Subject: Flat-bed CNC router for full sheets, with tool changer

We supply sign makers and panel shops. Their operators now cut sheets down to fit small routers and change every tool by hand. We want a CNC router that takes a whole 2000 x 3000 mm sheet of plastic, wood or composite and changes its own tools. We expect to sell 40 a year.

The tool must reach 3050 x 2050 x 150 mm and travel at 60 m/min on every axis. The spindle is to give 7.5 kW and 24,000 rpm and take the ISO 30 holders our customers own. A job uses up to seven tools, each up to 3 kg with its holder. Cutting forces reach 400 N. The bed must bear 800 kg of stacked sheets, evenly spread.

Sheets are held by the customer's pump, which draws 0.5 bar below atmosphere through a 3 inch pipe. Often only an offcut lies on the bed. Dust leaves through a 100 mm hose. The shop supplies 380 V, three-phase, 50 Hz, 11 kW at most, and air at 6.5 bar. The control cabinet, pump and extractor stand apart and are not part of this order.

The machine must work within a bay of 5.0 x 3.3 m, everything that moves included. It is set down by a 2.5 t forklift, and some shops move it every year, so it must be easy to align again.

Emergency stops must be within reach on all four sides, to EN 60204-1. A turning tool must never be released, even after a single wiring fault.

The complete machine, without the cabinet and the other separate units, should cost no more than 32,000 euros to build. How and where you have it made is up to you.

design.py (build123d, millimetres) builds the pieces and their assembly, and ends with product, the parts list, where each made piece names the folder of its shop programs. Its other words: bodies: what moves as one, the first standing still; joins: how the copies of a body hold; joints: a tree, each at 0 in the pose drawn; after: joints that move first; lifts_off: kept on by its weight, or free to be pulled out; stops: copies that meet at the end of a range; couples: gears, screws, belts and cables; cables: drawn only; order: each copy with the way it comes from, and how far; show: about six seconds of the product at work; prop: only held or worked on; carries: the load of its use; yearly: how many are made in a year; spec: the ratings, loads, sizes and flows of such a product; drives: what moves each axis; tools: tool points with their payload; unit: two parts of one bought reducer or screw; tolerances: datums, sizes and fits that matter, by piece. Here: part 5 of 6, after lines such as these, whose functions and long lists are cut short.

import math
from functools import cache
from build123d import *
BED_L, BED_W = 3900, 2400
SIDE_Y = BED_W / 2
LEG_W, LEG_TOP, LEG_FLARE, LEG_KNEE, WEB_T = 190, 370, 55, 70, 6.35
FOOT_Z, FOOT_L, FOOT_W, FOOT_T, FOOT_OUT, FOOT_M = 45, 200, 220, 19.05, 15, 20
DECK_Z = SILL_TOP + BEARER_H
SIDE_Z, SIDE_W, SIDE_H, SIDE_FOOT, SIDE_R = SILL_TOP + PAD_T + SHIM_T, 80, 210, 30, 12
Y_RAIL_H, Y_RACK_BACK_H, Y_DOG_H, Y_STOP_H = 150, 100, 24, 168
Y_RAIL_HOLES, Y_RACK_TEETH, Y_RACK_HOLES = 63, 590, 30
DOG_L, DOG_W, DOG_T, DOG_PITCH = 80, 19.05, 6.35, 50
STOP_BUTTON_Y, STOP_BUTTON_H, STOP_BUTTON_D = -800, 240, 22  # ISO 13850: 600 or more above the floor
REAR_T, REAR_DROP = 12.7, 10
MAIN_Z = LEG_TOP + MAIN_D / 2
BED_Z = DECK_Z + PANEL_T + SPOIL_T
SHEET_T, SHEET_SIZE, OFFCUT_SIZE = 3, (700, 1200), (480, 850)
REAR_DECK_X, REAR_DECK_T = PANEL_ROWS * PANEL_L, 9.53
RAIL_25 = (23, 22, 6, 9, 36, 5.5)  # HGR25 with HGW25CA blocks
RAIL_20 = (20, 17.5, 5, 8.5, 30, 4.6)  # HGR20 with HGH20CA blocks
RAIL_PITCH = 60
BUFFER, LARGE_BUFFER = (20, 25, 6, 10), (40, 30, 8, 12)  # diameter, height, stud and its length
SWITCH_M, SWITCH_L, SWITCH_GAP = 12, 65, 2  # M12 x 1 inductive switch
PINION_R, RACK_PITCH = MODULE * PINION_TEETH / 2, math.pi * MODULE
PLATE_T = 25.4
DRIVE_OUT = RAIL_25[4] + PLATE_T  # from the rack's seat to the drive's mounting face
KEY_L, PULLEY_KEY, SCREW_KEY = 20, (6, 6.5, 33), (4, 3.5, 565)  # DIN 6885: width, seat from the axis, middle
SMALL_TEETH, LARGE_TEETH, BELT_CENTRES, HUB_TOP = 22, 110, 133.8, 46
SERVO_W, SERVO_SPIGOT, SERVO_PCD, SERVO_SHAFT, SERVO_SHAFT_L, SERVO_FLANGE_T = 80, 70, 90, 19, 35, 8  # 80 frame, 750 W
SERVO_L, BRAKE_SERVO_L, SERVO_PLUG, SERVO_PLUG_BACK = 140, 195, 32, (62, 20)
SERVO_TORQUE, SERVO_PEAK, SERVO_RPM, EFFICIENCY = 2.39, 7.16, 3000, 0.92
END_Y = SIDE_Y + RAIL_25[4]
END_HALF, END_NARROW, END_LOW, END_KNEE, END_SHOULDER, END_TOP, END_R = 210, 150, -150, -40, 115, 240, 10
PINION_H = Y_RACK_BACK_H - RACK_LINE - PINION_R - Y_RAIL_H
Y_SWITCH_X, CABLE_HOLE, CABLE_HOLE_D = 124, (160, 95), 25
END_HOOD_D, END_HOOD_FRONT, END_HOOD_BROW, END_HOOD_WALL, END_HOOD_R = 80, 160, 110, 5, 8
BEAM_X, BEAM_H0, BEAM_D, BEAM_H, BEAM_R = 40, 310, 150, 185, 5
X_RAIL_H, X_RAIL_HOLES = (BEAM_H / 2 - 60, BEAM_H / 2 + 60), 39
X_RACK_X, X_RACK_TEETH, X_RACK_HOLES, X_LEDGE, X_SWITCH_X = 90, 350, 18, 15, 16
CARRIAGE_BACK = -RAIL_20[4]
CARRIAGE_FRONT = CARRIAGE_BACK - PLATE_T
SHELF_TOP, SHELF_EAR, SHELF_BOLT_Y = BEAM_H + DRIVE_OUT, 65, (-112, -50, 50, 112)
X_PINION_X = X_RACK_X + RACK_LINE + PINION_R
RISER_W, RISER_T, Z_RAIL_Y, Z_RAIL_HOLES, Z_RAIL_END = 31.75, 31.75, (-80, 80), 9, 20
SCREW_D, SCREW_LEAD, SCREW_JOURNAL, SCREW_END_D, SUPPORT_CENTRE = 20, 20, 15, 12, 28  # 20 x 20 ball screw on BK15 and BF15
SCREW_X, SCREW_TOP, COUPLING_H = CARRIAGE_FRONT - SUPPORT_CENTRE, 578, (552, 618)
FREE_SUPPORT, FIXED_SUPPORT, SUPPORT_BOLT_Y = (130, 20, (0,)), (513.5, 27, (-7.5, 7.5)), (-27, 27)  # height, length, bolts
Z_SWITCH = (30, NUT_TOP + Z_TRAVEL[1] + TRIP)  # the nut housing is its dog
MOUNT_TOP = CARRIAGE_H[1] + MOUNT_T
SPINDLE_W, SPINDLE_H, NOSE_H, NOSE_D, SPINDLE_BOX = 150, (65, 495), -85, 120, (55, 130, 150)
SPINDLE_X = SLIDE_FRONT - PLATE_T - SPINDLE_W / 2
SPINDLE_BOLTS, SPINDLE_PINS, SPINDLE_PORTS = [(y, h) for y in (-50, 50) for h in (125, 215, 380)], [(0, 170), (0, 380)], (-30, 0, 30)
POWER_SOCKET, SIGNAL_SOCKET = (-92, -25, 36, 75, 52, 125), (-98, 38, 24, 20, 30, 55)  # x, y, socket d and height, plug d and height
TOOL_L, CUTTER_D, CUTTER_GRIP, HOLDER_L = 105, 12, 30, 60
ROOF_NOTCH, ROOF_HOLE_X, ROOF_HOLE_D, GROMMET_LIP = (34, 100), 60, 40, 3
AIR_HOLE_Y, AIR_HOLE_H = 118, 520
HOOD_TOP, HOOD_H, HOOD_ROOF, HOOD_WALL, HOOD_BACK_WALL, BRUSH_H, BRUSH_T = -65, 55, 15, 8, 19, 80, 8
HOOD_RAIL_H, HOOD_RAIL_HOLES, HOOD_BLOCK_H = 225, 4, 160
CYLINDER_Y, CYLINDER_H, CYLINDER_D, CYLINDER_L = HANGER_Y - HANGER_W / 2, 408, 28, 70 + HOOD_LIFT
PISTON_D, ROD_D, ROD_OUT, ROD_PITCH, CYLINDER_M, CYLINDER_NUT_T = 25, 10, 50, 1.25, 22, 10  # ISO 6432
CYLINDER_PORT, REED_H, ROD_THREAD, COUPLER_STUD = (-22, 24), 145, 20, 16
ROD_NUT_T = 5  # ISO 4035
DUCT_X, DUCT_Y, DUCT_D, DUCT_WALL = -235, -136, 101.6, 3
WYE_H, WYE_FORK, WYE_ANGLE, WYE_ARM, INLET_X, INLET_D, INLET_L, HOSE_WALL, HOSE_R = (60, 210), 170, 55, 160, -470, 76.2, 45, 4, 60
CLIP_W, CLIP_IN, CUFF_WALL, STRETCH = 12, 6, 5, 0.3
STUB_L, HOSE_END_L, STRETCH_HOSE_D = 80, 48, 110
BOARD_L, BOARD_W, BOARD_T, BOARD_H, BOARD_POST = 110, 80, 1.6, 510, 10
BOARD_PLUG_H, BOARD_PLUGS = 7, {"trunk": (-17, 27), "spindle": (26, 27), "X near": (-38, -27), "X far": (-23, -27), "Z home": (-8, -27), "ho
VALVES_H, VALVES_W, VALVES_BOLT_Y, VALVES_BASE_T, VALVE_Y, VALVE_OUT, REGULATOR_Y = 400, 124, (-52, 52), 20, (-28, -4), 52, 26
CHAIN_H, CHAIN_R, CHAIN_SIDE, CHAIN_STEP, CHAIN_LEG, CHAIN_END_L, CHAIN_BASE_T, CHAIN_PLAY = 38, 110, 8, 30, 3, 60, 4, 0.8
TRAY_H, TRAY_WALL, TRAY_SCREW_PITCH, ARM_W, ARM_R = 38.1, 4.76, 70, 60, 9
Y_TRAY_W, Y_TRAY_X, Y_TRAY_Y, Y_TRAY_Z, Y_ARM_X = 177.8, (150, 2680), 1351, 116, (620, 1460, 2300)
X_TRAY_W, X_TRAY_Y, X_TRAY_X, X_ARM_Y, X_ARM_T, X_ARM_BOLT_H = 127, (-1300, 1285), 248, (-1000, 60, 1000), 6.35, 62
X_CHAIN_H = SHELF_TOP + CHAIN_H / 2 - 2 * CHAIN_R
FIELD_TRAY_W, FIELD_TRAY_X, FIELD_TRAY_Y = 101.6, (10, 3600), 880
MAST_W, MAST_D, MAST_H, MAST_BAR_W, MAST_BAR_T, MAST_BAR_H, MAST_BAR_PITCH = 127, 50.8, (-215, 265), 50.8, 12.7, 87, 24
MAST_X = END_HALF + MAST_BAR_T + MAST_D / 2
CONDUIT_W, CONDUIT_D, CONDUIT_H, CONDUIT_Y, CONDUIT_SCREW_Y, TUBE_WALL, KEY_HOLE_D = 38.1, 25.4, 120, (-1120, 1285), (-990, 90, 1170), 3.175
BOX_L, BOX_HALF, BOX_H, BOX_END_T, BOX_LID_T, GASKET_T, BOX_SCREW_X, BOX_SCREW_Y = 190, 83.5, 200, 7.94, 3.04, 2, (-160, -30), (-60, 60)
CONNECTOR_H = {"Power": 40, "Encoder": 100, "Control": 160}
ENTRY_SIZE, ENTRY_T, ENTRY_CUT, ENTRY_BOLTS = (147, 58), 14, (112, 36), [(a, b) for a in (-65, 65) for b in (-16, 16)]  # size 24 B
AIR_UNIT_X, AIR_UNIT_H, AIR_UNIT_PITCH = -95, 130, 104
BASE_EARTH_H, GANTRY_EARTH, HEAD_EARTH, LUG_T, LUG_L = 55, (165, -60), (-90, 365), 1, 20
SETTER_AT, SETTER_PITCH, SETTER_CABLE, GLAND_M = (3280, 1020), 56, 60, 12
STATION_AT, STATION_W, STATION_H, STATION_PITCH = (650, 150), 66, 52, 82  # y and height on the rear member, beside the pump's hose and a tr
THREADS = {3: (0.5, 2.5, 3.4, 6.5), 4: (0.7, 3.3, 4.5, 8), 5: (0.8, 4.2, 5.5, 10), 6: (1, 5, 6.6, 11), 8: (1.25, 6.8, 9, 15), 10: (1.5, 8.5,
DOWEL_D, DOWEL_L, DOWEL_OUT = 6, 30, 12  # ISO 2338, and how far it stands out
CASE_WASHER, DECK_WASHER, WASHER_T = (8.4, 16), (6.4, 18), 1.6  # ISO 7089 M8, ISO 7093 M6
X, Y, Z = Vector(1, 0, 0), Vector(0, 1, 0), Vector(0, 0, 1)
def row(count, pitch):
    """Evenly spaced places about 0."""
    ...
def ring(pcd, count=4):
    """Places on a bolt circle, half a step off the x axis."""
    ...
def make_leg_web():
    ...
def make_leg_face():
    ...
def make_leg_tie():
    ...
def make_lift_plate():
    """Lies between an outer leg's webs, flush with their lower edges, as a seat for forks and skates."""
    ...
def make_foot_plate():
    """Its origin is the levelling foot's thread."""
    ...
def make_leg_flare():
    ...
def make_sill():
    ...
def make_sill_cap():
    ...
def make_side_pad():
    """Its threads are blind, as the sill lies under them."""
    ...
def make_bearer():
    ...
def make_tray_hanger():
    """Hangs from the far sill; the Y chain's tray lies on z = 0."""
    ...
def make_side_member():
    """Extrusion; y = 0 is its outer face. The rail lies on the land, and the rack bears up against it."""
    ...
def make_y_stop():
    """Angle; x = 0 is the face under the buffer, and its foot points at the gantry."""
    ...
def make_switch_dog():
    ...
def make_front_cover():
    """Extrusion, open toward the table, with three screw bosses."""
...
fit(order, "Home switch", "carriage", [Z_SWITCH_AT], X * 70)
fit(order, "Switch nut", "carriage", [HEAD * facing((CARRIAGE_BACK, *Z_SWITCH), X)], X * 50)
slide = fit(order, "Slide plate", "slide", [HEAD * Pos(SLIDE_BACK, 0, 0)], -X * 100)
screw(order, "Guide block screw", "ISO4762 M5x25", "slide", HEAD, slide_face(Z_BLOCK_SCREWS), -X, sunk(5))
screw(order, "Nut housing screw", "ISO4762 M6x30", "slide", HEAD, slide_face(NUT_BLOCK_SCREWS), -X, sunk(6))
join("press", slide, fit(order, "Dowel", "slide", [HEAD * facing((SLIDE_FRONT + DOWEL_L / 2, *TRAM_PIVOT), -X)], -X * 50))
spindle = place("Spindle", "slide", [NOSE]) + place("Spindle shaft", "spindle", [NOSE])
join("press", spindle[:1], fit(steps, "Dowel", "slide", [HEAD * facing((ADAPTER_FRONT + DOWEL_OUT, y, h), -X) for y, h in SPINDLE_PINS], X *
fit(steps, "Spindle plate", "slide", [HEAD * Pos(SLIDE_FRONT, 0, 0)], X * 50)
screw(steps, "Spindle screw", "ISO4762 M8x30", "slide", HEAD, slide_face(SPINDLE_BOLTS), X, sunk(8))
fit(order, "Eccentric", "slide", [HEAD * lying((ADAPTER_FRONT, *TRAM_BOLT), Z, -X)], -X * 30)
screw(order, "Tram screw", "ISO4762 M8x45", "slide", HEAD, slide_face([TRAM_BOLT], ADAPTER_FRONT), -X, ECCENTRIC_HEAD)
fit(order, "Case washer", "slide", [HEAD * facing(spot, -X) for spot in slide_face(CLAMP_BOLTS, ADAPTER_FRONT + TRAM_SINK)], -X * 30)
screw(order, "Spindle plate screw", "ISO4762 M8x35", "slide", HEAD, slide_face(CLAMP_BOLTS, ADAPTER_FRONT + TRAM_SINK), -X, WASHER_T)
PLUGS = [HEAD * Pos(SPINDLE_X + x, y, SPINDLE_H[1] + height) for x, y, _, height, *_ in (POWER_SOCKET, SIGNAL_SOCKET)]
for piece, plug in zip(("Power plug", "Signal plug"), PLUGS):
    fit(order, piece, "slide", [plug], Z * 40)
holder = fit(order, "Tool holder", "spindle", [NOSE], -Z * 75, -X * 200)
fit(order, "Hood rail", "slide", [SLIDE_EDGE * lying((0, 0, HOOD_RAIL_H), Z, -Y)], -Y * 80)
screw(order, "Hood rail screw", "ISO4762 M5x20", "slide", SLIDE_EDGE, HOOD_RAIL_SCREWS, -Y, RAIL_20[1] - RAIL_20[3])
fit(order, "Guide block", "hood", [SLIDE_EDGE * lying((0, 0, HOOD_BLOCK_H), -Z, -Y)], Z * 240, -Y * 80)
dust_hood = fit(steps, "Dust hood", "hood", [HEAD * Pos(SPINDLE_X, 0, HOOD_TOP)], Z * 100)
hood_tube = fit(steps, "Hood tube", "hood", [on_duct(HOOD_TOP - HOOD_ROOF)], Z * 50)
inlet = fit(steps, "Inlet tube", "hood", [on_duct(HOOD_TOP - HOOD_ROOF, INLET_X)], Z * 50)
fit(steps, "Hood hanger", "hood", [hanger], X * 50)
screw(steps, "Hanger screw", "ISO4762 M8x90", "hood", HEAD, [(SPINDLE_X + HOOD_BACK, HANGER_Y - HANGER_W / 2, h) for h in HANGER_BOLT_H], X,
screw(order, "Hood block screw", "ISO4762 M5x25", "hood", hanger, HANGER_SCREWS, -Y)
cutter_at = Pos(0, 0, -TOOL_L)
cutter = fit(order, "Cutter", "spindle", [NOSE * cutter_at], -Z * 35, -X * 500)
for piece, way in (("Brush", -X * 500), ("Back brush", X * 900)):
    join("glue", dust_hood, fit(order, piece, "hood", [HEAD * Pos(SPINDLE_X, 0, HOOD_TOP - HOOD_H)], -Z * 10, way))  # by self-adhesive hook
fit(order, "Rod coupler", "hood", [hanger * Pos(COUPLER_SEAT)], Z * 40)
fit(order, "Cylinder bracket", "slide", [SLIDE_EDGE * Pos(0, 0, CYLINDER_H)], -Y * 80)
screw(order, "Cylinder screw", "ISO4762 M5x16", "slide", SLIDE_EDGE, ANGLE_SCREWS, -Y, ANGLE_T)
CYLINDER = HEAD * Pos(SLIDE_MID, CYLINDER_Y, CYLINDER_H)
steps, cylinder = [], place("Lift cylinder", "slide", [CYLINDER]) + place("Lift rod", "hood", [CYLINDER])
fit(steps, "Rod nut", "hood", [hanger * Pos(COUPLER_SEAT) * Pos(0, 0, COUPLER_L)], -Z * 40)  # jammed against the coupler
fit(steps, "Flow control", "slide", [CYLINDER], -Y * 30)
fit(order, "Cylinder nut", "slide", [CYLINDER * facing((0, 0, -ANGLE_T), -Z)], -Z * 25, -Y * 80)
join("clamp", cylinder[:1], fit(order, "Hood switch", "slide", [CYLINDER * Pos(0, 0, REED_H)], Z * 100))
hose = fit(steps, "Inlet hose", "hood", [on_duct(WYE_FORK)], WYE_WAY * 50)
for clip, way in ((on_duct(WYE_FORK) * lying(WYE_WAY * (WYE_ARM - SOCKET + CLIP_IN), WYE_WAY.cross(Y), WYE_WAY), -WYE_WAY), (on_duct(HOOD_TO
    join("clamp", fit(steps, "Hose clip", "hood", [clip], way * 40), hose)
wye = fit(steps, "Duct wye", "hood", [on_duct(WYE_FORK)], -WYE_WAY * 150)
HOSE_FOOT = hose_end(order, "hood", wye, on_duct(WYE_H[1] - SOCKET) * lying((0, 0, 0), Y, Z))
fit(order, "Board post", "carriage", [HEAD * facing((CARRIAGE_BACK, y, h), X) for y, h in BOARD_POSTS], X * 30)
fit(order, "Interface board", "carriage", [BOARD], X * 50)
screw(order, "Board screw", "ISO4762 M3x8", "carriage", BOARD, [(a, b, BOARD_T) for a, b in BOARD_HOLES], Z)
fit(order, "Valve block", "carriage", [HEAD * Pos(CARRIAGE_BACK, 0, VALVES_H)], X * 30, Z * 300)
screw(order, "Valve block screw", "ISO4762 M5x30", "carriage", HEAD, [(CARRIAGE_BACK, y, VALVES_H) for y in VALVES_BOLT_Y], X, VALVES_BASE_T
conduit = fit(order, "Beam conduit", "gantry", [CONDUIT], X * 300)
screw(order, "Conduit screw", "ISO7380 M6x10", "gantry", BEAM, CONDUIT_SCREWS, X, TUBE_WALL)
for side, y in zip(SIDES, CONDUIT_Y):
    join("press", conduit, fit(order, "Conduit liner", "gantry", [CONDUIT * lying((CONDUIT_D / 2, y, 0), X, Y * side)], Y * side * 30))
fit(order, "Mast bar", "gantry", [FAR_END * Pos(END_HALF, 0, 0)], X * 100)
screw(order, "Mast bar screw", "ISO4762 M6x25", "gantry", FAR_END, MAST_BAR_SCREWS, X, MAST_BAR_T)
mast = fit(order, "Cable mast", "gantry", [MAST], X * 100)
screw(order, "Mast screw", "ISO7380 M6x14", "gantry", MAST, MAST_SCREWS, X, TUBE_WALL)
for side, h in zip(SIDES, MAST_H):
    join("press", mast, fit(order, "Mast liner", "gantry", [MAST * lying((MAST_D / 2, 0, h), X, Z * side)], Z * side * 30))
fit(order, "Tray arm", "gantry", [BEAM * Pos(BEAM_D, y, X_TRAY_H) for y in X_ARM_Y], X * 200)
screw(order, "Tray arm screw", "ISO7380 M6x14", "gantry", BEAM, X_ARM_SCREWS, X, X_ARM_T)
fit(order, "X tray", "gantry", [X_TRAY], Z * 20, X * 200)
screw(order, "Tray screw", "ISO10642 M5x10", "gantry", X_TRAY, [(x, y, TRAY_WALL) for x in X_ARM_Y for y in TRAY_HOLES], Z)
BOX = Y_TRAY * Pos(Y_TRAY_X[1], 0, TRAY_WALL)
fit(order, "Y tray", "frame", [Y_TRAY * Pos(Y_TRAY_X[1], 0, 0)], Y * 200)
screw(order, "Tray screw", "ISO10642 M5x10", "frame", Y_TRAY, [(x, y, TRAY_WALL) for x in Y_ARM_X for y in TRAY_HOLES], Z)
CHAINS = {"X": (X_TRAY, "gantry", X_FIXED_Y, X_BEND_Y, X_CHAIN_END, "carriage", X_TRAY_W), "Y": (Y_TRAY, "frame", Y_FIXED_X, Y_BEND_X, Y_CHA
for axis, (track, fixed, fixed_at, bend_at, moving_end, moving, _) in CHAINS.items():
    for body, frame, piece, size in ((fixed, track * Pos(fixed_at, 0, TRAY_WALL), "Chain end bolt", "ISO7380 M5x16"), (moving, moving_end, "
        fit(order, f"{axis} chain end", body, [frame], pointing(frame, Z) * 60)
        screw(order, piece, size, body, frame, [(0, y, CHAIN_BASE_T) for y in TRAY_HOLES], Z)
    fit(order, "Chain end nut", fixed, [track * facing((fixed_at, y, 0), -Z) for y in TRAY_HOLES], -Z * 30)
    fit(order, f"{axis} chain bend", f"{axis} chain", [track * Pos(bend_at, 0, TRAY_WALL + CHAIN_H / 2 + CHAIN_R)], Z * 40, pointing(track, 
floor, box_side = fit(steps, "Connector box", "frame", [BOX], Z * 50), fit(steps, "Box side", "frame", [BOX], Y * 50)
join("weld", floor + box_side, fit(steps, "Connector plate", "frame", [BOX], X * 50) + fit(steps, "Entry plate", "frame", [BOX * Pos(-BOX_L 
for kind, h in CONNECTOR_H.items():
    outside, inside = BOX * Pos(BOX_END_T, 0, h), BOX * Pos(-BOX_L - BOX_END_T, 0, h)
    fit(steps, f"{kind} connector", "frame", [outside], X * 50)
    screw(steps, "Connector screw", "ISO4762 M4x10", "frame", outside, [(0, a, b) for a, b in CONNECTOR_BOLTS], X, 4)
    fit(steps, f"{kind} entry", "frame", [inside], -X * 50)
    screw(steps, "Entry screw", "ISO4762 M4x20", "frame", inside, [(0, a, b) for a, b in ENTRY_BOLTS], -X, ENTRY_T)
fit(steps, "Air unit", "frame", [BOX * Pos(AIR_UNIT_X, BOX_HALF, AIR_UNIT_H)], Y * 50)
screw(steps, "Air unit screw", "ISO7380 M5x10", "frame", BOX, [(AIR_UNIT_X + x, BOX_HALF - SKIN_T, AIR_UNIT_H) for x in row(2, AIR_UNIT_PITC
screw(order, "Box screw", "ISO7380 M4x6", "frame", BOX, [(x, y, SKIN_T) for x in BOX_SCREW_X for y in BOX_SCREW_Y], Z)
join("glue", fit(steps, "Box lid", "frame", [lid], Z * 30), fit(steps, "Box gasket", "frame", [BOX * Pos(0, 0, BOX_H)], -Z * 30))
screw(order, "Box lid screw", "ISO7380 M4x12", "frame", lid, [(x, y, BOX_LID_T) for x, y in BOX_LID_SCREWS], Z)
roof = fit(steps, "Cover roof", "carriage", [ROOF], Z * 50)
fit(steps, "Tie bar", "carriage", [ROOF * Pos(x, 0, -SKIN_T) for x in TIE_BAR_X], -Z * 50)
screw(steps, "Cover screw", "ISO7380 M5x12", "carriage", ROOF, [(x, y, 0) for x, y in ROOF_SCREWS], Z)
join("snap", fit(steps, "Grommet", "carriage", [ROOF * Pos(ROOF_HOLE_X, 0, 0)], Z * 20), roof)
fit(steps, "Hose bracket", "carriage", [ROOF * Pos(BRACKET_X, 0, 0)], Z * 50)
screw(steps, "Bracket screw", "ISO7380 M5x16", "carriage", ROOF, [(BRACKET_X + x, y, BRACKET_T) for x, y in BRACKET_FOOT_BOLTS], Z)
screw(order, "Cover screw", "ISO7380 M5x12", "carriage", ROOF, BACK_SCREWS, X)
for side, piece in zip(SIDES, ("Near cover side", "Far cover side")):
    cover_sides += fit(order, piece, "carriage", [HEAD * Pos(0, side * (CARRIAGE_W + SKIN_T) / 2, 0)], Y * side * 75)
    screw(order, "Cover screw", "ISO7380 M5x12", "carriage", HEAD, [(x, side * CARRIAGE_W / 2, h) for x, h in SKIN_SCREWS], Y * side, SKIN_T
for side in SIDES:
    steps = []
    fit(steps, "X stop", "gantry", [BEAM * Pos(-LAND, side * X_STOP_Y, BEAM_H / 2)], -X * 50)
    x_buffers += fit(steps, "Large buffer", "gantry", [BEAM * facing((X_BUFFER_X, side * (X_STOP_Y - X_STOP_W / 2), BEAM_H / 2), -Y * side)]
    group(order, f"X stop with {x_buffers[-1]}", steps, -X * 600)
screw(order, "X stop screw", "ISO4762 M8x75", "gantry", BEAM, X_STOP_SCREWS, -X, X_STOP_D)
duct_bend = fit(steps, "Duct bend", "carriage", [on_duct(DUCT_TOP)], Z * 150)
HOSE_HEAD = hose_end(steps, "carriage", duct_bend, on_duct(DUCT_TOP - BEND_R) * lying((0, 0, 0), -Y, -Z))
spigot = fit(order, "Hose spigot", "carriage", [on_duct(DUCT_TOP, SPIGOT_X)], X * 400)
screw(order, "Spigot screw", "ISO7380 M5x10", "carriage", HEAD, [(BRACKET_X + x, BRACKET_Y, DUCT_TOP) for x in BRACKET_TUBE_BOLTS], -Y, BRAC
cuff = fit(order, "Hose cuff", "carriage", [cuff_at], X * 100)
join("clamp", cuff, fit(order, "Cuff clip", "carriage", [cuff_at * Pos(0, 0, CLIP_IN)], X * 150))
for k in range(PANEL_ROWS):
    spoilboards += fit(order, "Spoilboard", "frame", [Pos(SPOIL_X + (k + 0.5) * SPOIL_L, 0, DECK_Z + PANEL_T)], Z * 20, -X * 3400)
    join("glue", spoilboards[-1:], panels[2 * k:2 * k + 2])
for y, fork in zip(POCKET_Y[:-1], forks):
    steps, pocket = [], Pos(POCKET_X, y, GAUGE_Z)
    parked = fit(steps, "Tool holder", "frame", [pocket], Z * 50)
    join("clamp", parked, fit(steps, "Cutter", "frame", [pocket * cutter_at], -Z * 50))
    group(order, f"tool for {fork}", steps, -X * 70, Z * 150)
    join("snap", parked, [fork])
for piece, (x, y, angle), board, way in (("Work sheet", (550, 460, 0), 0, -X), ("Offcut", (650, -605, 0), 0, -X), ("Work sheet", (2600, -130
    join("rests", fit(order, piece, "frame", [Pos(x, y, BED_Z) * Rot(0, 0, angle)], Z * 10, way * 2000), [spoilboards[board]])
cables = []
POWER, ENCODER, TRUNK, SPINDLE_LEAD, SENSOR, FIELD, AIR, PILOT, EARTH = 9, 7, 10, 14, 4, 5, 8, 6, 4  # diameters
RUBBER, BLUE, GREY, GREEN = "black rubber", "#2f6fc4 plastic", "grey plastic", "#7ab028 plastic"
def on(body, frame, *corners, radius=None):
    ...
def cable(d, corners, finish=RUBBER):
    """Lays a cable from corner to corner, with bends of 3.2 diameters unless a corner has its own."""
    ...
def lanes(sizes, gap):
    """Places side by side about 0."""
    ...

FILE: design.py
def through_chain(axis, lane):
    track, fixed, fixed_at, bend_at, moving_end, moving, _ = CHAINS[axis]
    low, tow = TRAY_WALL + CHAIN_H / 2, (track.inverse() * moving_end).position.X
    return (on(fixed, track, (fixed_at + CHAIN_END_L, lane, low), (fixed_at, lane, low))
            + on(f"{axis} chain", track, (bend_at - CHAIN_R, lane, low), (bend_at - CHAIN_R, lane, low + 2 * CHAIN_R), radius=CHAIN_R)
            + on(moving, track, (tow, lane, low + 2 * CHAIN_R)))


STRAND = CHAIN_H / 3
for axis, (track, fixed, fixed_at, bend_at, moving_end, moving, width) in CHAINS.items():
    tow, leg = (track.inverse() * moving_end).position.X, 2 * CHAIN_LEG * CHAIN_R * math.sin(math.radians(CHAIN_STEP / 2))
    for y in row(2, chain_width(width) - STRAND):
        for z in (TRAY_WALL + CHAIN_H / 2 + h for h in row(3, STRAND)):
            for body, start, end, lift in ((fixed, fixed_at, bend_at + leg, 0), (moving, tow, bend_at, 2 * CHAIN_R)):
                cable(STRAND, on(body, track, (start - CHAIN_END_L / 2, y, z + lift)) + on(f"{axis} chain", track, (end + CHAIN_H / 2, y, z + lift)), "black plastic")

TO_HEAD = {"air": AIR, "X power": POWER, "X encoder": ENCODER, "trunk": TRUNK, "Z power": POWER, "Z encoder": ENCODER, "spindle": SPINDLE_LEAD, "head earth": EARTH}
TO_NEAR_SIDE = {"near home": SENSOR, "near stop": FIELD, "near encoder": ENCODER, "near power": POWER}
TO_GANTRY = {"gantry earth": EARTH, "far home": SENSOR, "far stop": FIELD, **dict(reversed(TO_HEAD.items())), **TO_NEAR_SIDE, "far power": POWER, "far encoder": ENCODER}
TO_TABLE = dict.fromkeys([*[f"zone {k + 1}" for k in range(len(PANELS))], "front stop", "tool setter", "rear stop"], FIELD)
X_LANES, Y_LANES, CONDUIT_LANES = lanes(TO_HEAD, 3), lanes(TO_GANTRY, 1.5), lanes(TO_NEAR_SIDE, 1.5)
TOWED_H, TURN_UP_Y, INSERT_X, PLUG_OUT = TOW_H - CHAIN_H / 2, -112, BOX_END_T - 12, SERVO_W / 2 + SERVO_PLUG
ENTRY_OUT = -BOX_L - BOX_END_T - ENTRY_T
PLUG_BACK = dict(zip(("power", "encoder"), SERVO_PLUG_BACK))

def grommets(sizes, gap, h=0):
    return {name: (y, h, sizes[name]) for name, y in lanes(sizes, gap).items()}


towed = lambda *kinds: {name: d for name, d in TO_GANTRY.items() if name.endswith(kinds)}
ENTRIES = {"Power": grommets({"base earth": EARTH, **towed("earth", "spindle", "power")}, 5), "Encoder": grommets(towed("encoder"), 16),
           "Control": {**grommets({**towed("home", "stop", "trunk"), "pressure": SENSOR}, 12, -9), **grommets(TO_TABLE, 6, 9)}}


def from_box(name, out):
    """From its connector through its grommet, to a corner that far outside the box."""
    (y, h), = [(entry[name][0], entry[name][1] + CONNECTOR_H[kind]) for kind, entry in ENTRIES.items() if name in entry]
    return on("frame", BOX, (INSERT_X, 0.7 * y, h), (-50, 0.7 * y, h), (40 - BOX_L, y, h), (ENTRY_OUT - out, y, h))


def to_gantry(name):
    start = on("frame", BOX, (AIR_UNIT_X - 66, BOX_HALF + 22, AIR_UNIT_H), (ENTRY_OUT - 50, BOX_HALF + 22, AIR_UNIT_H)) if name == "air" else from_box(name, 25)
    return start + on("frame", BOX, (ENTRY_OUT - 145, Y_LANES[name], CHAIN_H / 2)) + through_chain("Y", Y_LANES[name])


def up_the_mast(name):
    y = Y_TRAY_Y + Y_LANES[name]
    return to_gantry(name) + on("gantry", GANTRY, (MAST_X, y, TOWED_H), (MAST_X, y, MAST_H[1] + 10))


def to_head(name, height):
    """Through both chains, and up inside the carriage cover."""
    x, y = X_TRAY_X + X_LANES[name], Y_TRAY_Y + Y_LANES[name]
    return (up_the_mast(name) + on("gantry", BEAM, (x, y, X_CHAIN_H)) + through_chain("X", -X_LANES[name])
            + on("carriage", HEAD, (x, TURN_UP_Y, SHELF_TOP + CHAIN_H / 2), (x, TURN_UP_Y, height)))


def to_near_side(name, dx, dh, out):
    """Through the conduit on the beam's back, and through the near end plate into its hood."""
    x, y, h = BEAM_X + BEAM_D + CONDUIT_D / 2, Y_TRAY_Y + Y_LANES[name], BEAM_H0 + CONDUIT_H + CONDUIT_LANES[name]
    hole_x, hole_h, inboard = CABLE_HOLE[0] + dx, CABLE_HOLE[1] + dh, CONDUIT_Y[0] - 45 - CONDUIT_LANES[name]
    return up_the_mast(name) + on("gantry", GANTRY, (x, y, h), (x, inboard, h), (x, inboard, END_TOP - 30), (hole_x, inboard, hole_h + 55), (hole_x, inboard, hole_h), (hole_x, -END_Y - PLATE_T - out, hole_h))


def to_board(name, out):
    y, h = BOARD_PLUGS[name]
    return on("carriage", HEAD, (out, y, BOARD_H + h), (CARRIAGE_BACK + BOARD_POST + BOARD_T + BOARD_PLUG_H, y, BOARD_H + h))


# Servo motors; the far one's cables stand in a service loop behind the gantry
SERVICE_X, SERVICE_H, SERVICE_R = (140, 560), 160, 200
for k, (kind, d) in enumerate((("power", POWER), ("encoder", ENCODER))):
    y, motor_h = SIDE_Y + DRIVE_OUT + SERVO_Z + SERVO_L - PLUG_BACK[kind], PINION_H + BELT_CENTRES - PLUG_OUT
    dx, low, lane = 10 * k - 5, motor_h - 62, Y_TRAY_Y + Y_LANES[f"far {kind}"]
    beside = lane + 18  # clear of the mast
    cable(d, to_near_side(f"near {kind}", dx, -3, 34) + on("gantry", GANTRY, (CABLE_HOLE[0] + dx, -END_Y - PLATE_T - 34, low), (CABLE_HOLE[0] + dx, -y, low), (0, -y, low), (0, -y, motor_h)))
    cable(d, to_gantry(f"far {kind}") + on("gantry", GANTRY, (SERVICE_X[1], beside, TOWED_H), (SERVICE_X[1], beside, SERVICE_H), (SERVICE_X[0], beside, SERVICE_H), radius=SERVICE_R)
          + on("gantry", GANTRY, (SERVICE_X[0], beside, low), (0, y, low), (0, y, motor_h)))
    h = SHELF_TOP + SERVO_Z + SERVO_L - PLUG_BACK[kind]
    cable(d, to_head(f"X {kind}", h) + on("carriage", HEAD, (150, TURN_UP_Y, h), (150, 0, h), (X_PINION_X + BELT_CENTRES - PLUG_OUT, 0, h)))
    h, below, x, y = MOUNT_TOP + BRAKE_SERVO_L - PLUG_BACK[kind], 585 + 15 * k, ROOF_HOLE_X - 10 + 9 * k, 10 * k
    cable(d, to_head(f"Z {kind}", below) + on("carriage", HEAD, (x, y, below), (x, y, h), (SCREW_X + PLUG_OUT, 0, h)))

# Spindle: power and signals loop over the head
LOOP_TOP_X, LOOP_TIP_X, LOOP_H = -170, -480, 858
for d, start, socket, plug, (x, y) in ((SPINDLE_LEAD, to_head("spindle", 620), POWER_SOCKET, PLUGS[0], (ROOF_HOLE_X + 4, -7)), (ENCODER, to_board("spindle", 60)[::-1], SIGNAL_SOCKET, PLUGS[1], (ROOF_HOLE_X + 9, 6))):
    plug_x, plug_y, plug_h = SPINDLE_X + socket[0], socket[1], SPINDLE_H[1] + socket[3] + socket[5]
    cable(d, start + on("carriage", HEAD, (x, y, 620), (x, y, LOOP_H - 20), (LOOP_TOP_X, y, LOOP_H)) + on("slide", HEAD, (LOOP_TIP_X, y, LOOP_H - 20), (LOOP_TIP_X, plug_y, LOOP_H - 112), radius=3.2 * SPINDLE_LEAD)
          + on("slide", HEAD, (plug_x, plug_y, LOOP_H - 115), (plug_x, plug_y, plug_h)))

# Switches and valves
SWITCH_END, SWITCH_H = SIDE_Y + DOG_T + SWITCH_GAP + SWITCH_L, Y_DOG_H - Y_RAIL_H
lane, hooded = Y_TRAY_Y + Y_LANES["far home"], -END_Y - PLATE_T - 15
cable(SENSOR, to_gantry("far home") + on("gantry", GANTRY, (Y_SWITCH_X, lane, TOWED_H), (Y_SWITCH_X, SWITCH_END + 20, SWITCH_H), (Y_SWITCH_X, SWITCH_END, SWITCH_H)))
cable(SENSOR, to_near_side("near home", -3, 6.5, 15) + on("gantry", GANTRY, (CABLE_HOLE[0] - 3, hooded, 150), (130, hooded, 190), (-130, hooded, 190), (-CABLE_HOLE[0], hooded, 140), (-CABLE_HOLE[0], hooded, SWITCH_H + 50),
                                                         (-Y_SWITCH_X, -SWITCH_END - 30, SWITCH_H + 30), (-Y_SWITCH_X, -SWITCH_END - 30, SWITCH_H), (-Y_SWITCH_X, -SWITCH_END, SWITCH_H)))
terminal, lane = (BROW_CONTACTS * Pos(0, 0, -33)).position, Y_TRAY_Y + Y_LANES["far stop"]
cable(FIELD, to_near_side("near stop", 4, 5.5, terminal.Z) + on("gantry", END_HOODS[-1], (CABLE_HOLE[0] + 4, terminal.Y, terminal.Z), terminal + X * 15), GREY)
cable(FIELD, to_gantry("far stop") + on("gantry", GANTRY, (150, lane, TOWED_H)) + on("gantry", END_HOODS[1], (-150, terminal.Y, terminal.Z), terminal - X * 15), GREY)
h = BOARD_H + BOARD_PLUGS["trunk"][1]
cable(TRUNK, to_head("trunk", h) + on("carriage", HEAD, (35, TURN_UP_Y, h)) + to_board("trunk", 35))
for name, switch, y, side, over in zip(("X near", "X far"), X_SWITCHES, X_SWITCH_Y, SIDES, (BOARD_H + BOARD_PLUGS["X near"][1], 455)):
    across = [(X_SWITCH_X, BOARD_PLUGS[name][0], over)] if side > 0 else []
    cable(SENSOR, on("carriage", switch, (0, 0, SWITCH_L)) + on("carriage", HEAD, (X_SWITCH_X, y, 345), (X_SWITCH_X, side * 80, 345), (X_SWITCH_X, side * 80, over), *across) + to_board(name, X_SWITCH_X))
cable(SENSOR, on("carriage", Z_SWITCH_AT, (0, 0, SWITCH_L)) + on("carriage", HEAD, (55, *Z_SWITCH)) + to_board("Z home", 55))
VALVE_FACE = CARRIAGE_BACK + VALVE_OUT
for name, y in zip(("hood", "release"), VALVE_Y):
    cable(SENSOR, on("carriage", HEAD, (VALVE_FACE, y, VALVES_H + 35), (VALVE_FACE + 18, y, VALVES_H + 35)) + to_board(name, VALVE_FACE + 18))

# Earth, to the base, the gantry and the carriage; the slide has the spindle's own core
barrel = lambda body, lug, out: on(body, lug, (LUG_L + out, 0, 3.2), (LUG_L, 0, 3.2))
cable(EARTH, from_box("base earth", 60) + barrel("frame", BASE_LUG, 40), GREEN)
cable(EARTH, to_gantry("gantry earth") + on("gantry", GANTRY, (GANTRY_EARTH[0], Y_TRAY_Y + Y_LANES["gantry earth"], TOWED_H)) + barrel("gantry", GANTRY_LUG, 60), GREEN)
cable(EARTH, to_head("head earth", HEAD_EARTH[1] - LUG_L - 20) + on("carriage", HEAD, (0, TURN_UP_Y, HEAD_EARTH[1] - LUG_L - 20)) + barrel("carriage", HEAD_LUG, 20), GREEN)

# Air
h = AIR_UNIT_H + 36
cable(SENSOR, from_box("pressure", 25) + on("frame", BOX, (ENTRY_OUT - 25, BOX_HALF + 23, h), (AIR_UNIT_X - 56, BOX_HALF + 23, h)), GREY)
x = CARRIAGE_BACK + VALVES_BASE_T / 2
cable(AIR, to_head("air", 340) + on("carriage", HEAD, (x, TURN_UP_Y, 340), (x, TURN_UP_Y, VALVES_H + 14), (x, -VALVES_W / 2, VALVES_H + 14)), BLUE)
OUT_X, SLACK_H, THREE_ABREAST = CARRIAGE_FRONT - 22, AIR_HOLE_H + 130, ring(8, 3)


def through_carriage(side, k, behind, start_h):
    """From behind the carriage plate through one of its bushes, and up into a loop in front of it."""
    y, h = side * AIR_HOLE_Y + THREE_ABREAST[k][0], AIR_HOLE_H + THREE_ABREAST[k][1]
    return on("carriage", HEAD, *([(behind, y, start_h)] if start_h else []), (behind, y, h), (OUT_X, y, h), (OUT_X, y, SLACK_H))


for k, ((x, y, h), port) in enumerate(zip([(VALVE_FACE, VALVE_Y[1], -25), (VALVE_FACE + 13, REGULATOR_Y, 0), (VALVE_FACE, VALVE_Y[1], 15)], SPINDLE_PORTS)):
    behind, end_x, end_y, end_h = 95 - 8 * k, SPINDLE_X + port, AIR_HOLE_Y + THREE_ABREAST[k][0], SPINDLE_H[1] - 40
    cable(PILOT, on("carriage", HEAD, (x, y, VALVES_H + h), (behind, y, VALVES_H + h)) + through_carriage(1, k, behind, VALVES_H + h)
          + on("slide", HEAD, (end_x, end_y, SLACK_H), (end_x, end_y, end_h), (end_x, SPINDLE_W / 2 + 14, end_h)), BLUE)
cable(PILOT, on("carriage", HEAD, (VALVE_FACE, VALVE_Y[0], VALVES_H), (95, VALVE_Y[0], VALVES_H)) + through_carriage(-1, 1, 95, VALVES_H)
      + on("slide", CYLINDER, (0, CYLINDER_PORT[0], SLACK_H - CYLINDER_H), (0, *CYLINDER_PORT)), BLUE)
x = CYLINDER_D / 2 + 4
cable(SENSOR, to_board("hood up", 70)[::-1] + through_carriage(-1, 0, 70, None) + on("slide", CYLINDER, (x, 0, SLACK_H - CYLINDER_H), (x, 0, REED_H + 13)))

cables.append({"d": STRETCH_HOSE_D, "finish": "#cdb684 plastic", "through": [[body, point, Z] for body, point, _ in (HOSE_FOOT, HOSE_HEAD)]})

# Under the table, in the field tray: the zone valves, the table's stop buttons and the tool setter
RUN_Z, OVER_Z, COIL_Z = LEG_TOP + TRAY_WALL + FIELD / 2, LEG_TOP + TRAY_H + 12, MAIN_Z - VALVE_COIL[1] + 20
RISE_Y, DROP_Y, UNDER_DECK_Z = FIELD_TRAY_Y + 85, FIELD_TRAY_Y - 80, SIDE_Z + 60
contacts_x, (setter_x, _), setter_z, tray_end = STOP_BUTTON.X + 39, *GLANDS, DECK_Z + REAR_DECK_T + 44, FIELD_TRAY_X[1] - 40
(station_y, station_h), station_x = STATION_AT, BED_L + REAR_T + STATION_H / 2  # its cable passes under the rear member
field = []
for port_x in reversed(PORTS_X):
    for side in SIDES:
        field.append(lambda y, x=port_x + 62 - 6 * side, end=(port_x + 22, side * (SEAT_IN + VALVE_COIL[0]), COIL_Z): [(x, y, RUN_Z), (x, y, OVER_Z), (x, DROP_Y, OVER_Z), (x, DROP_Y, COIL_Z), (x, *end[1:]), end])
field += [lambda y: [(contacts_x, y, RUN_Z), (contacts_x, STOP_BUTTON_Y, RUN_Z), (contacts_x, STOP_BUTTON_Y, STOP_BUTTON.Z - 18)],
          lambda y: [(setter_x, y, RUN_Z), (setter_x, y, UNDER_DECK_Z), (setter_x, SETTER_AT[1], UNDER_DECK_Z), (setter_x, SETTER_AT[1], setter_z), (SETTER_AT[0] + 19, SETTER_AT[1], setter_z)],
          lambda y: [(tray_end, y, RUN_Z), (tray_end, y, OVER_Z), (tray_end, station_y, OVER_Z), (station_x, station_y, OVER_Z), (station_x, station_y, SIDE_Z + station_h - STATION_W / 2)]]
for k, (name, ends, across) in enumerate(zip(TO_TABLE, field, row(len(field), 8))):
    start, lane = from_box(name, 20 + 7 * k), FIELD_TRAY_Y + across
    x, _, z = start[-1][1]
    cable(FIELD, start + on("frame", HERE, (x, RISE_Y, z), (x, RISE_Y, OVER_Z), (x, lane, OVER_Z), (x, lane, RUN_Z), *ends(lane)), GREY)

def copies(piece, shape=None):
    shape = shape or make_screw(screws[piece])
    return [spot * shape for spot in places[piece]]


if __name__ == "__main__":
    assembly = Compound(children=[
        *copies("Foot plate", make_foot_plate()),  # Foot plate
        *copies("Leg web", make_leg_web()),  # Leg web
        *copies("Leg face", make_leg_face()),  # Leg face
        *copies("Leg tie", make_leg_tie()),  # Leg tie
        *copies("Lift plate", make_lift_plate()),  # Lift plate
        *copies("Sill", make_sill()),  # Sill
        *copies("Sill cap", make_sill_cap()),  # Sill cap
        *copies("Leg flare", make_leg_flare()),  # Leg flare
        *copies("Side pad", make_side_pad()),  # Side pad
        *copies("Bearer", make_bearer()),  # Bearer
        *copies("Tray hanger", make_tray_hanger()),  # Tray hanger
        *copies("Levelling foot", make_levelling_foot()),  # Levelling foot
        *copies("Foot nut", make_nut(FOOT_M, 30, 18)),  # Foot nut
        *copies("Earth lug", make_earth_lug()),  # Earth lug
        *copies("Field tray", make_field_tray()),  # Field tray
        *copies("Vacuum cross", make_vacuum_cross()),  # Vacuum cross
        *copies("Vacuum plug", make_vacuum_plug()),  # Vacuum plug
        *copies("Main pipe", make_main_pipe()),  # Main pipe
        *copies("Zone valve", make_zone_valve()),  # Zone valve
        *copies("Branch pipe", make_branch_pipe()),  # Branch pipe
        *copies("Vacuum elbow", make_vacuum_elbow()),  # Vacuum elbow
        *copies("Riser pipe", make_riser_pipe()),  # Riser pipe
        *copies("Outlet pipe", make_outlet_pipe()),  # Outlet pipe
        *copies("Pipe strap", make_pipe_strap()),  # Pipe strap
        *copies("Shim pack", make_shim_pack()),  # Shim pack
        *copies("Side member", make_side_member()),  # Side member
        *copies("Y rail", make_rail(RAIL_25, Y_RAIL_HOLES, RAIL_PITCH / 2)),  # Y rail
        *copies("Y rack", make_rack(Y_RACK_TEETH, Y_RACK_HOLES)),  # Y rack
        *copies("Switch dog", make_switch_dog()),  # Switch dog
        *copies("Y block", make_y_block()),  # Y block
        *copies("Y stop", make_y_stop()),  # Y stop
        *copies("Large buffer", make_buffer(LARGE_BUFFER)),  # Large buffer
        *copies("Deck panel", make_deck_panel()),  # Deck panel
        *copies("Deck washer", make_washer(*DECK_WASHER)),  # Deck washer
        *copies("Rear deck", make_rear_deck()),  # Rear deck
        *copies("Rack cheek", make_rack_cheek()),  # Rack cheek
        *copies("Rack bar", make_rack_bar()),  # Rack bar
        *copies("Tool fork", make_tool_fork()),  # Tool fork
        *copies("Fork clamp", make_fork_clamp()),  # Fork clamp
        *copies("Tool setter", make_tool_setter()),  # Tool setter
        *copies("Gland", make_gland()),  # Gland
        *copies("Stop station", make_stop_station()),  # Stop station
        *copies("Slot cover", make_slot_cover()),  # Slot cover
        *copies("Rear member", make_rear_member()),  # Rear member
        *copies("Front cover", make_front_cover()),  # Front cover
        *copies("Stop button", make_stop_button()),  # Stop button
        *copies("Stop contacts", make_stop_contacts()),  # Stop contacts
        *copies("Near cap", make_near_cap()),  # Near cap
        *copies("Far cap", make_far_cap()),  # Far cap
        *copies("Near end plate", make_near_end_plate()),  # Near end plate
        *copies("Beam seat", make_beam_seat()),  # Beam seat
        *copies("Pinion guard", make_pinion_guard()),  # Pinion guard
        *copies("Cable bush", make_cable_bush()),  # Cable bush
        *copies("Home switch", make_switch()),  # Home switch
        *copies("Switch nut", make_nut(SWITCH_M, 18, 6)),  # Switch nut
        *copies("Far end plate", make_far_end_plate()),  # Far end plate
        *copies("Tow arm", make_tow_arm()),  # Tow arm
        *copies("Beam", make_beam()),  # Beam
        *copies("X rail", make_rail(RAIL_20, X_RAIL_HOLES, 2 * Z_RAIL_END)),  # X rail
        *copies("X rack", make_rack(X_RACK_TEETH, X_RACK_HOLES)),  # X rack
        *copies("Guide block", make_small_block()),  # Guide block
        *copies("Beam packer", make_beam_packer()),  # Beam packer
        *copies("Beam dowel", make_dowel(10, 45)),  # Beam dowel
        *copies("Carriage plate", make_carriage_plate()),  # Carriage plate
        *copies("Drive shelf", make_drive_shelf()),  # Drive shelf
        *copies("Shelf gusset", make_shelf_gusset()),  # Shelf gusset
        *copies("Belt case", make_belt_case()),  # Belt case
        *copies("Bearing housing", make_bearing_housing()),  # Bearing housing
        *copies("Bearing outer ring", make_bearing_ring(False)),  # Bearing outer ring
        *copies("Bearing inner ring", make_bearing_ring(True)),  # Bearing inner ring
        *copies("Outer spacer", make_outer_spacer()),  # Outer spacer
        *copies("Inner spacer", make_inner_spacer()),  # Inner spacer
        *copies("Bearing retainer", make_bearing_retainer()),  # Bearing retainer
        *copies("Pinion shaft", make_pinion_shaft()),  # Pinion shaft
        *copies("Key", make_key(PULLEY_KEY)),  # Key
        *copies("Large pulley", make_large_pulley()),  # Large pulley
        *copies("End washer", make_end_washer()),  # End washer
        *copies("Belt", make_belt()),  # Belt
        *copies("Servo", make_servo(SERVO_L)),  # Servo
        *copies("Servo rotor", make_servo_rotor()),  # Servo rotor
        *copies("Small pulley", make_small_pulley()),  # Small pulley
        *copies("Case lid", make_case_lid()),  # Case lid
        *copies("Eccentric", make_eccentric()),  # Eccentric
        *copies("Window plug", make_window_plug()),  # Window plug
        *copies("Case washer", make_washer(*CASE_WASHER)),  # Case washer
        *copies("End hood post", make_post(6, 10, END_HOOD_D - END_HOOD_WALL)),  # End hood post
        *copies("End hood", make_end_hood()),  # End hood
        *copies("Dowel", make_dowel(DOWEL_D, DOWEL_L)),  # Dowel
        *copies("Rail riser", make_rail_riser()),  # Rail riser
        *copies("Z rail", make_rail(RAIL_20, Z_RAIL_HOLES, Z_RAIL_END)),  # Z rail
        *copies("Ball screw", make_ball_screw()),  # Ball screw
        *copies("Ball nut", make_ball_nut()),  # Ball nut
        *copies("Nut housing", make_nut_housing()),  # Nut housing
        *copies("Free support", make_support(FREE_SUPPORT)),  # Free support
        *copies("Free support race", make_support_race(FREE_SUPPORT)),  # Free support race
        *copies("Fixed support", make_support(FIXED_SUPPORT)),  # Fixed support
        *copies("Fixed support race", make_support_race(FIXED_SUPPORT)),  # Fixed support race
        *copies("Lock nut", make_nut(SCREW_JOURNAL, 22, 8)),  # Lock nut
        *copies("Screw key", make_key(SCREW_KEY)),  # Screw key
        *copies("Coupling", make_coupling()),  # Coupling
        *copies("Motor mount", make_motor_mount()),  # Motor mount
        *copies("Brake servo", make_servo(BRAKE_SERVO_L)),  # Brake servo
        *copies("Brake servo rotor", make_servo_rotor()),  # Brake servo rotor
        *copies("Z stop", make_z_stop()),  # Z stop
        *copies("Buffer", make_buffer(BUFFER)),  # Buffer
        *copies("Slide plate", make_slide_plate()),  # Slide plate
        *copies("Spindle", make_spindle()),  # Spindle
        *copies("Spindle shaft", make_spindle_shaft()),  # Spindle shaft
        *copies("Spindle plate", make_spindle_plate()),  # Spindle plate
        *copies("Power plug", make_plug(POWER_SOCKET)),  # Power plug
        *copies("Signal plug", make_plug(SIGNAL_SOCKET)),  # Signal plug
        *copies("Tool holder", make_tool_holder()),  # Tool holder
        *copies("Hood rail", make_rail(RAIL_20, HOOD_RAIL_HOLES, Z_RAIL_END)),  # Hood rail
        *copies("Rod coupler", make_rod_coupler()),  # Rod coupler
        *copies("Cylinder bracket", make_cylinder_bracket()),  # Cylinder bracket
        *copies("Cylinder nut", make_nut(CYLINDER_M, 32, CYLINDER_NUT_T)),  # Cylinder nut
        *copies("Lift cylinder", make_lift_cylinder()),  # Lift cylinder
        *copies("Lift rod", make_lift_rod()),  # Lift rod
        *copies("Rod nut", make_nut(ROD_D, 16, ROD_NUT_T)),  # Rod nut
        *copies("Flow control", make_flow_control()),  # Flow control
        *copies("Hood switch", make_hood_switch()),  # Hood switch
        *copies("Dust hood", make_dust_hood()),  # Dust hood
        *copies("Hood tube", make_hood_tube()),  # Hood tube
        *copies("Inlet tube", make_inlet_tube()),  # Inlet tube
        *copies("Hood hanger", make_hood_hanger()),  # Hood hanger
        *copies("Cutter", make_cutter()),  # Cutter
        *copies("Brush", make_brush(Keep.BOTTOM)),  # Brush
        *copies("Back brush", make_brush(Keep.TOP)),  # Back brush
        *copies("Inlet hose", make_inlet_hose()),  # Inlet hose
        *copies("Hose clip", make_hose_clip(INLET_D + 2 * HOSE_WALL)),  # Hose clip
        *copies("Duct wye", make_duct_wye()),  # Duct wye
        *copies("Hose stub", make_hose_stub()),  # Hose stub
        *copies("Hose end", make_hose_end()),  # Hose end
        *copies("Board post", make_post(3, 5.5, BOARD_POST)),  # Board post
        *copies("Interface board", make_interface_board()),  # Interface board
        *copies("Valve block", make_valve_block()),  # Valve block
        *copies("Beam conduit", make_beam_conduit()),  # Beam conduit
        *copies("Conduit liner", make_conduit_liner()),  # Conduit liner
        *copies("Mast liner", make_mast_liner()),  # Mast liner
        *copies("Mast bar", make_mast_bar()),  # Mast bar
        *copies("Cable mast", make_cable_mast()),  # Cable mast
        *copies("Tray arm", make_tray_arm()),  # Tray arm
        *copies("X tray", make_x_tray()),  # X tray
        *copies("Y tray", make_y_tray()),  # Y tray
        *copies("X chain end", make_chain_end(chain_width(X_TRAY_W))),  # X chain end
        *copies("Chain end nut", make_nut(5, 8, 6)),  # Chain end nut
        *copies("X chain bend", make_chain_bend(chain_width(X_TRAY_W))),  # X chain bend
        *copies("Y chain end", make_chain_end(chain_width(Y_TRAY_W))),  # Y chain end
        *copies("Y chain bend", make_chain_bend(chain_width(Y_TRAY_W))),  # Y chain bend
        *copies("Connector box", make_connector_box()),  # Connector box
        *copies("Box side", make_box_side()),  # Box side
        *copies("Connector plate", make_connector_plate()),  # Connector plate
        *copies("Entry plate", make_entry_plate()),  # Entry plate
        *copies("Power connector", make_connector()),  # Power connector
        *copies("Encoder connector", make_connector()),  # Encoder connector
        *copies("Control connector", make_connector()),  # Control connector
        *copies("Power entry", make_cable_entry("Power")),  # Power entry
        *copies("Encoder entry", make_cable_entry("Encoder")),  # Encoder entry
        *copies("Control entry", make_cable_entry("Control")),  # Control entry
        *copies("Box lid", make_box_lid()),  # Box lid
        *copies("Box gasket", make_box_lid(GASKET_T)),  # Box gasket

        *copies("Air unit", make_air_unit()),  # Air unit
        *copies("Cover roof", make_cover_roof()),  # Cover roof
        *copies("Tie bar", make_tie_bar()),  # Tie bar
        *copies("Grommet", make_grommet()),  # Grommet
        *copies("Hose bracket", make_hose_bracket()),  # Hose bracket
        *copies("Near cover side", make_near_cover_side()),  # Near cover side
        *copies("Far cover side", make_far_cover_side()),  # Far cover side
        *copies("X stop", make_x_stop()),  # X stop
        *copies("Duct bend", make_duct_bend()),  # Duct bend
        *copies("Hose spigot", make_hose_spigot()),  # Hose spigot
        *copies("Hose cuff", make_hose_cuff()),  # Hose cuff
        *copies("Cuff clip", make_hose_clip(DUCT_D + 2 * CUFF_WALL)),  # Cuff clip
        *copies("Spoilboard", make_spoilboard()),  # Spoilboard
        *copies("Work sheet", make_work_sheet(SHEET_SIZE)),  # Work sheet
        *copies("Offcut", make_work_sheet(OFFCUT_SIZE)),  # Offcut
        *copies("Earth screw"),  # Earth screw
        *copies("Tray screw"),  # Tray screw
        *copies("Strap screw"),  # Strap screw
        *copies("Side member screw"),  # Side member screw
        *copies("Y rail screw"),  # Y rail screw
        *copies("Rack screw"),  # Rack screw
        *copies("Dog screw"),  # Dog screw
        *copies("Y stop screw"),  # Y stop screw
        *copies("Deck screw"),  # Deck screw
        *copies("Cheek screw"),  # Cheek screw
        *copies("Bar screw"),  # Bar screw
        *copies("Rear deck screw"),  # Rear deck screw
        *copies("Fork screw"),  # Fork screw
        *copies("Setter screw"),  # Setter screw
        *copies("Rear screw"),  # Rear screw
        *copies("Cap screw"),  # Cap screw
        *copies("Front cover screw"),  # Front cover screw
        *copies("Seat screw"),  # Seat screw
        *copies("Guard screw"),  # Guard screw
        *copies("Y block screw"),  # Y block screw
        *copies("Tow arm screw"),  # Tow arm screw
        *copies("X rail screw"),  # X rail screw
        *copies("Beam screw"),  # Beam screw
        *copies("Guide block screw"),  # Guide block screw
        *copies("Gusset screw"),  # Gusset screw
        *copies("Shelf screw"),  # Shelf screw
        *copies("Housing screw"),  # Housing screw
        *copies("Pulley screw"),  # Pulley screw
        *copies("Set screw"),  # Set screw
        *copies("Servo screw"),  # Servo screw
        *copies("Lid screw"),  # Lid screw
        *copies("Case screw"),  # Case screw
        *copies("End hood screw"),  # End hood screw
        *copies("Z rail screw"),  # Z rail screw
        *copies("Nut screw"),  # Nut screw
        *copies("Support screw"),  # Support screw
        *copies("Mount screw"),  # Mount screw
        *copies("Brake servo screw"),  # Brake servo screw
        *copies("Z stop screw"),  # Z stop screw
        *copies("Nut housing screw"),  # Nut housing screw
        *copies("Spindle screw"),  # Spindle screw
        *copies("Spindle plate screw"),  # Spindle plate screw
        *copies("Cylinder screw"),  # Cylinder screw
        *copies("Hanger screw"),  # Hanger screw
        *copies("Board screw"),  # Board screw
        *copies("Valve block screw"),  # Valve block screw
        *copies("Tray arm screw"),  # Tray arm screw
        *copies("Chain end bolt"),  # Chain end bolt
        *copies("Chain end screw"),  # Chain end screw
        *copies("Connector screw"),  # Connector screw
        *copies("Air unit screw"),  # Air unit screw
        *copies("Box screw"),  # Box screw
        *copies("Cover screw"),  # Cover screw
        *copies("Bracket screw"),  # Bracket screw
        *copies("X stop screw"),  # X stop screw
        *copies("Spigot screw"),  # Spigot screw
        *copies("Station screw"),  # Station screw
        *copies("Eccentric screw"),  # Eccentric screw
        *copies("Tram screw"),  # Tram screw
        *copies("Hood rail screw"),  # Hood rail screw
        *copies("Hood block screw"),  # Hood block screw
        *copies("Conduit screw"),  # Conduit screw
        *copies("Mast bar screw"),  # Mast bar screw
        *copies("Mast screw"),  # Mast screw
        *copies("Entry screw"),  # Entry screw
        *copies("Box lid screw"),  # Box lid screw
    ])


def made(material, finish, *pieces):
    return {piece: {"folder": piece.lower().replace(" ", "_"), "material": material, "finish": finish} for piece in pieces}


def bought(name, material, finish, grams=None, threads=()):
    return {"bought": name, "material": material, "finish": finish, **({"grams": grams} if grams else {}), **({"threads": list(threads)} if threads else {})}


def thread(male, m, start, way, length, pitch=None):
    return {"male": male, "d": m, "pitch": pitch or THREADS[m][0], "from": Vector(start), "to": Vector(start) + way * length}


def with_switch(piece, way, *starts):
    """An aluminium plate with the M12 x 1 threads of home switches."""
    return {piece: {**made(ALUMINIUM, "aluminium", piece)[piece], "threads": [thread(False, SWITCH_M, start, way, PLATE_T, 1) for start in starts]}}


def post_threads(m, length):
    return [thread(True, m, (0, 0, 0), -Z, 2 * m - 1), thread(False, m, (0, 0, length), -Z, 2.5 * m)]


PURPLE, LIGHT_GREY, BEIGE, BLACK = "#74349e paint", "#d2d2c8 paint", "#cdb684 plastic", "black plastic"
STEEL, ALUMINIUM, PROFILE, SHEET, HARD = "mild steel S235", "aluminium 6061-T6", "aluminium 6063-T6", "steel DC01", "bearing steel 100Cr6"
SERVO = "AC servo motor 750 W 220 V 2.39 N m 3000 rpm, rotor 3 kg cm2, 2500 line encoder"
BRAKE_SERVO = "AC servo motor 1 kW 220 V 3.18 N m 3000 rpm, rotor 3.9 kg cm2, 2500 line encoder, 24 V holding brake 4 N m"
SPINDLE = "spindle motor 7.5 kW 380 V 24000 rpm ISO 30, with tool release, three sensors and fan"
BALL_SCREW, LIFT = "ball screw 20 x 20 with DIN 69051 nut, ends machined", "air cylinder ISO 6432 25 x 125, cushioned, with magnet"
BK15, BF15 = "bearing unit BK15, angular-contact pair", "bearing unit BF15"
RACK_FORCE = LARGE_TEETH / SMALL_TEETH * EFFICIENCY * 1000 / PINION_R  # N for each N m of the motor
SCREW_FORCE = 2 * math.pi * EFFICIENCY * 1000 / SCREW_LEAD
LIFT_AREA = math.pi / 4 * (PISTON_D ** 2 - ROD_D ** 2)  # at 6 bar, and at most 6.5
TOOL_TIP = (NOSE * cutter_at).position
CUT_Z = BED_Z + SHEET_T + 0.5 - TOOL_TIP.Z
CUT_HOOD = BRUSH_H + HOOD_H - HOOD_TOP + NOSE_H - TOOL_L  # the brush ends so far below the tip, and carries the hood

product = {
    "name": "CNC router with tool changer, 2000 x 3000",
    "yearly": 40,
    "pieces": {
        **made(STEEL, PURPLE, "Foot plate", "Leg web", "Leg face", "Leg tie", "Lift plate", "Leg flare", "Sill", "Sill cap", "Side pad", "Bearer", "Tray hanger"),
        **made(PROFILE, "aluminium", "Side member", "Front cover", "Beam", "X tray", "Y tray", "Field tray", "Cable mast", "Beam conduit"),
        **made(ALUMINIUM, "aluminium", "Y stop", "X stop", "Z stop", "Near cap", "Far cap", "Rear member", "Rear deck", "Rack cheek", "Beam seat", "Belt case", "Case lid",
               "Shelf gusset", "Rail riser", "Motor mount", "Nut housing", "Slide plate", "Spindle plate", "Hose spigot", "Tie bar", "Pinion guard", "Cylinder bracket", "Mast bar"),
        **with_switch("Near end plate", -Y, (-Y_SWITCH_X, 0, Y_DOG_H - Y_RAIL_H)),
        **with_switch("Far end plate", Y, (Y_SWITCH_X, 0, Y_DOG_H - Y_RAIL_H)),
        **with_switch("Drive shelf", -Z, *[(X_SWITCH_X, y, 0) for y in X_SWITCH_Y]),
        **with_switch("Carriage plate", -X, (0, *Z_SWITCH)),
        **made(ALUMINIUM, "#b08c62 paint", "Rack bar"),
        "Hood hanger": {**made(ALUMINIUM, "#4a4438 paint", "Hood hanger")["Hood hanger"], "threads": [thread(False, ROD_D, COUPLER_SEAT, -Z, COUPLER_STUD + 2, ROD_PITCH)]},
        **made("aluminium A356", "#e4e4e0 paint", "End hood"),
        **made(STEEL, "zinc steel", "Switch dog", "Tray arm", "Tow arm", "Bearing retainer", "End washer", "Fork clamp"),
        **made(STEEL, "blackened steel", "Beam packer", "Eccentric"),
        **made("steel C45", "blackened steel", "Bearing housing", "Inner spacer", "Outer spacer"),
        **made("steel C45", "steel", "Pinion shaft"),
        **made(SHEET, LIGHT_GREY, "Cover roof", "Near cover side", "Far cover side", "Connector box", "Box side"),
        **made(STEEL, LIGHT_GREY, "Connector plate", "Entry plate", "Box lid"),
        **made(STEEL, "#ff7a14 paint", "Hose bracket"),
        **made("phenolic laminate", "#5c5a54 plastic", "Deck panel"),
        **made("MDF", "#f4e6a4 plastic", "Spoilboard"),
        **made("acetal (POM)", "#3f6f5a plastic", "Tool fork"),
        **made("PVC", "grey plastic", "Main pipe", "Outlet pipe", "Branch pipe", "Riser pipe"),
        **made("PVC", BEIGE, "Dust hood", "Hood tube", "Inlet tube", "Hose stub"),
        **made("FR4", "green plastic", "Interface board"),
        **{piece: {"bought": size} for piece, size in screws.items()},
        "Foot nut": {"bought": "ISO4032 M20"},
        "Switch nut": {"bought": "ISO4035 M12x1"},
        "Rod nut": {"bought": "ISO4035 M10x1.25"},
        "Chain end nut": {"bought": "ISO7040 M5"},
        "Case washer": {"bought": "ISO7089 M8"},
        "Deck washer": bought("large washer ISO 7093 M6, 6.4 x 18 x 1.6", STEEL, "zinc steel"),
        "Gland": {"bought": "GLAND M12"},
        "Earth lug": bought("ring terminal M6 for a 4 mm2 earth wire", "copper", "nickel"),
        "Beam dowel": {"bought": "ISO2338 10x45"},
        "Dowel": {"bought": "ISO2338 6x30"},
        "Bearing outer ring": {"bought": "BEARING 6004"},
        "Bearing inner ring": {"bought": "BEARING 6004"},
        "Key": bought("parallel key DIN 6885 A 6 x 6 x 20", "steel C45", "steel"),
        "Screw key": bought("parallel key DIN 6885 A 4 x 4 x 20", "steel C45", "steel"),
        "Grommet": bought("rubber grommet for a 40 hole", "rubber EPDM", "black rubber"),
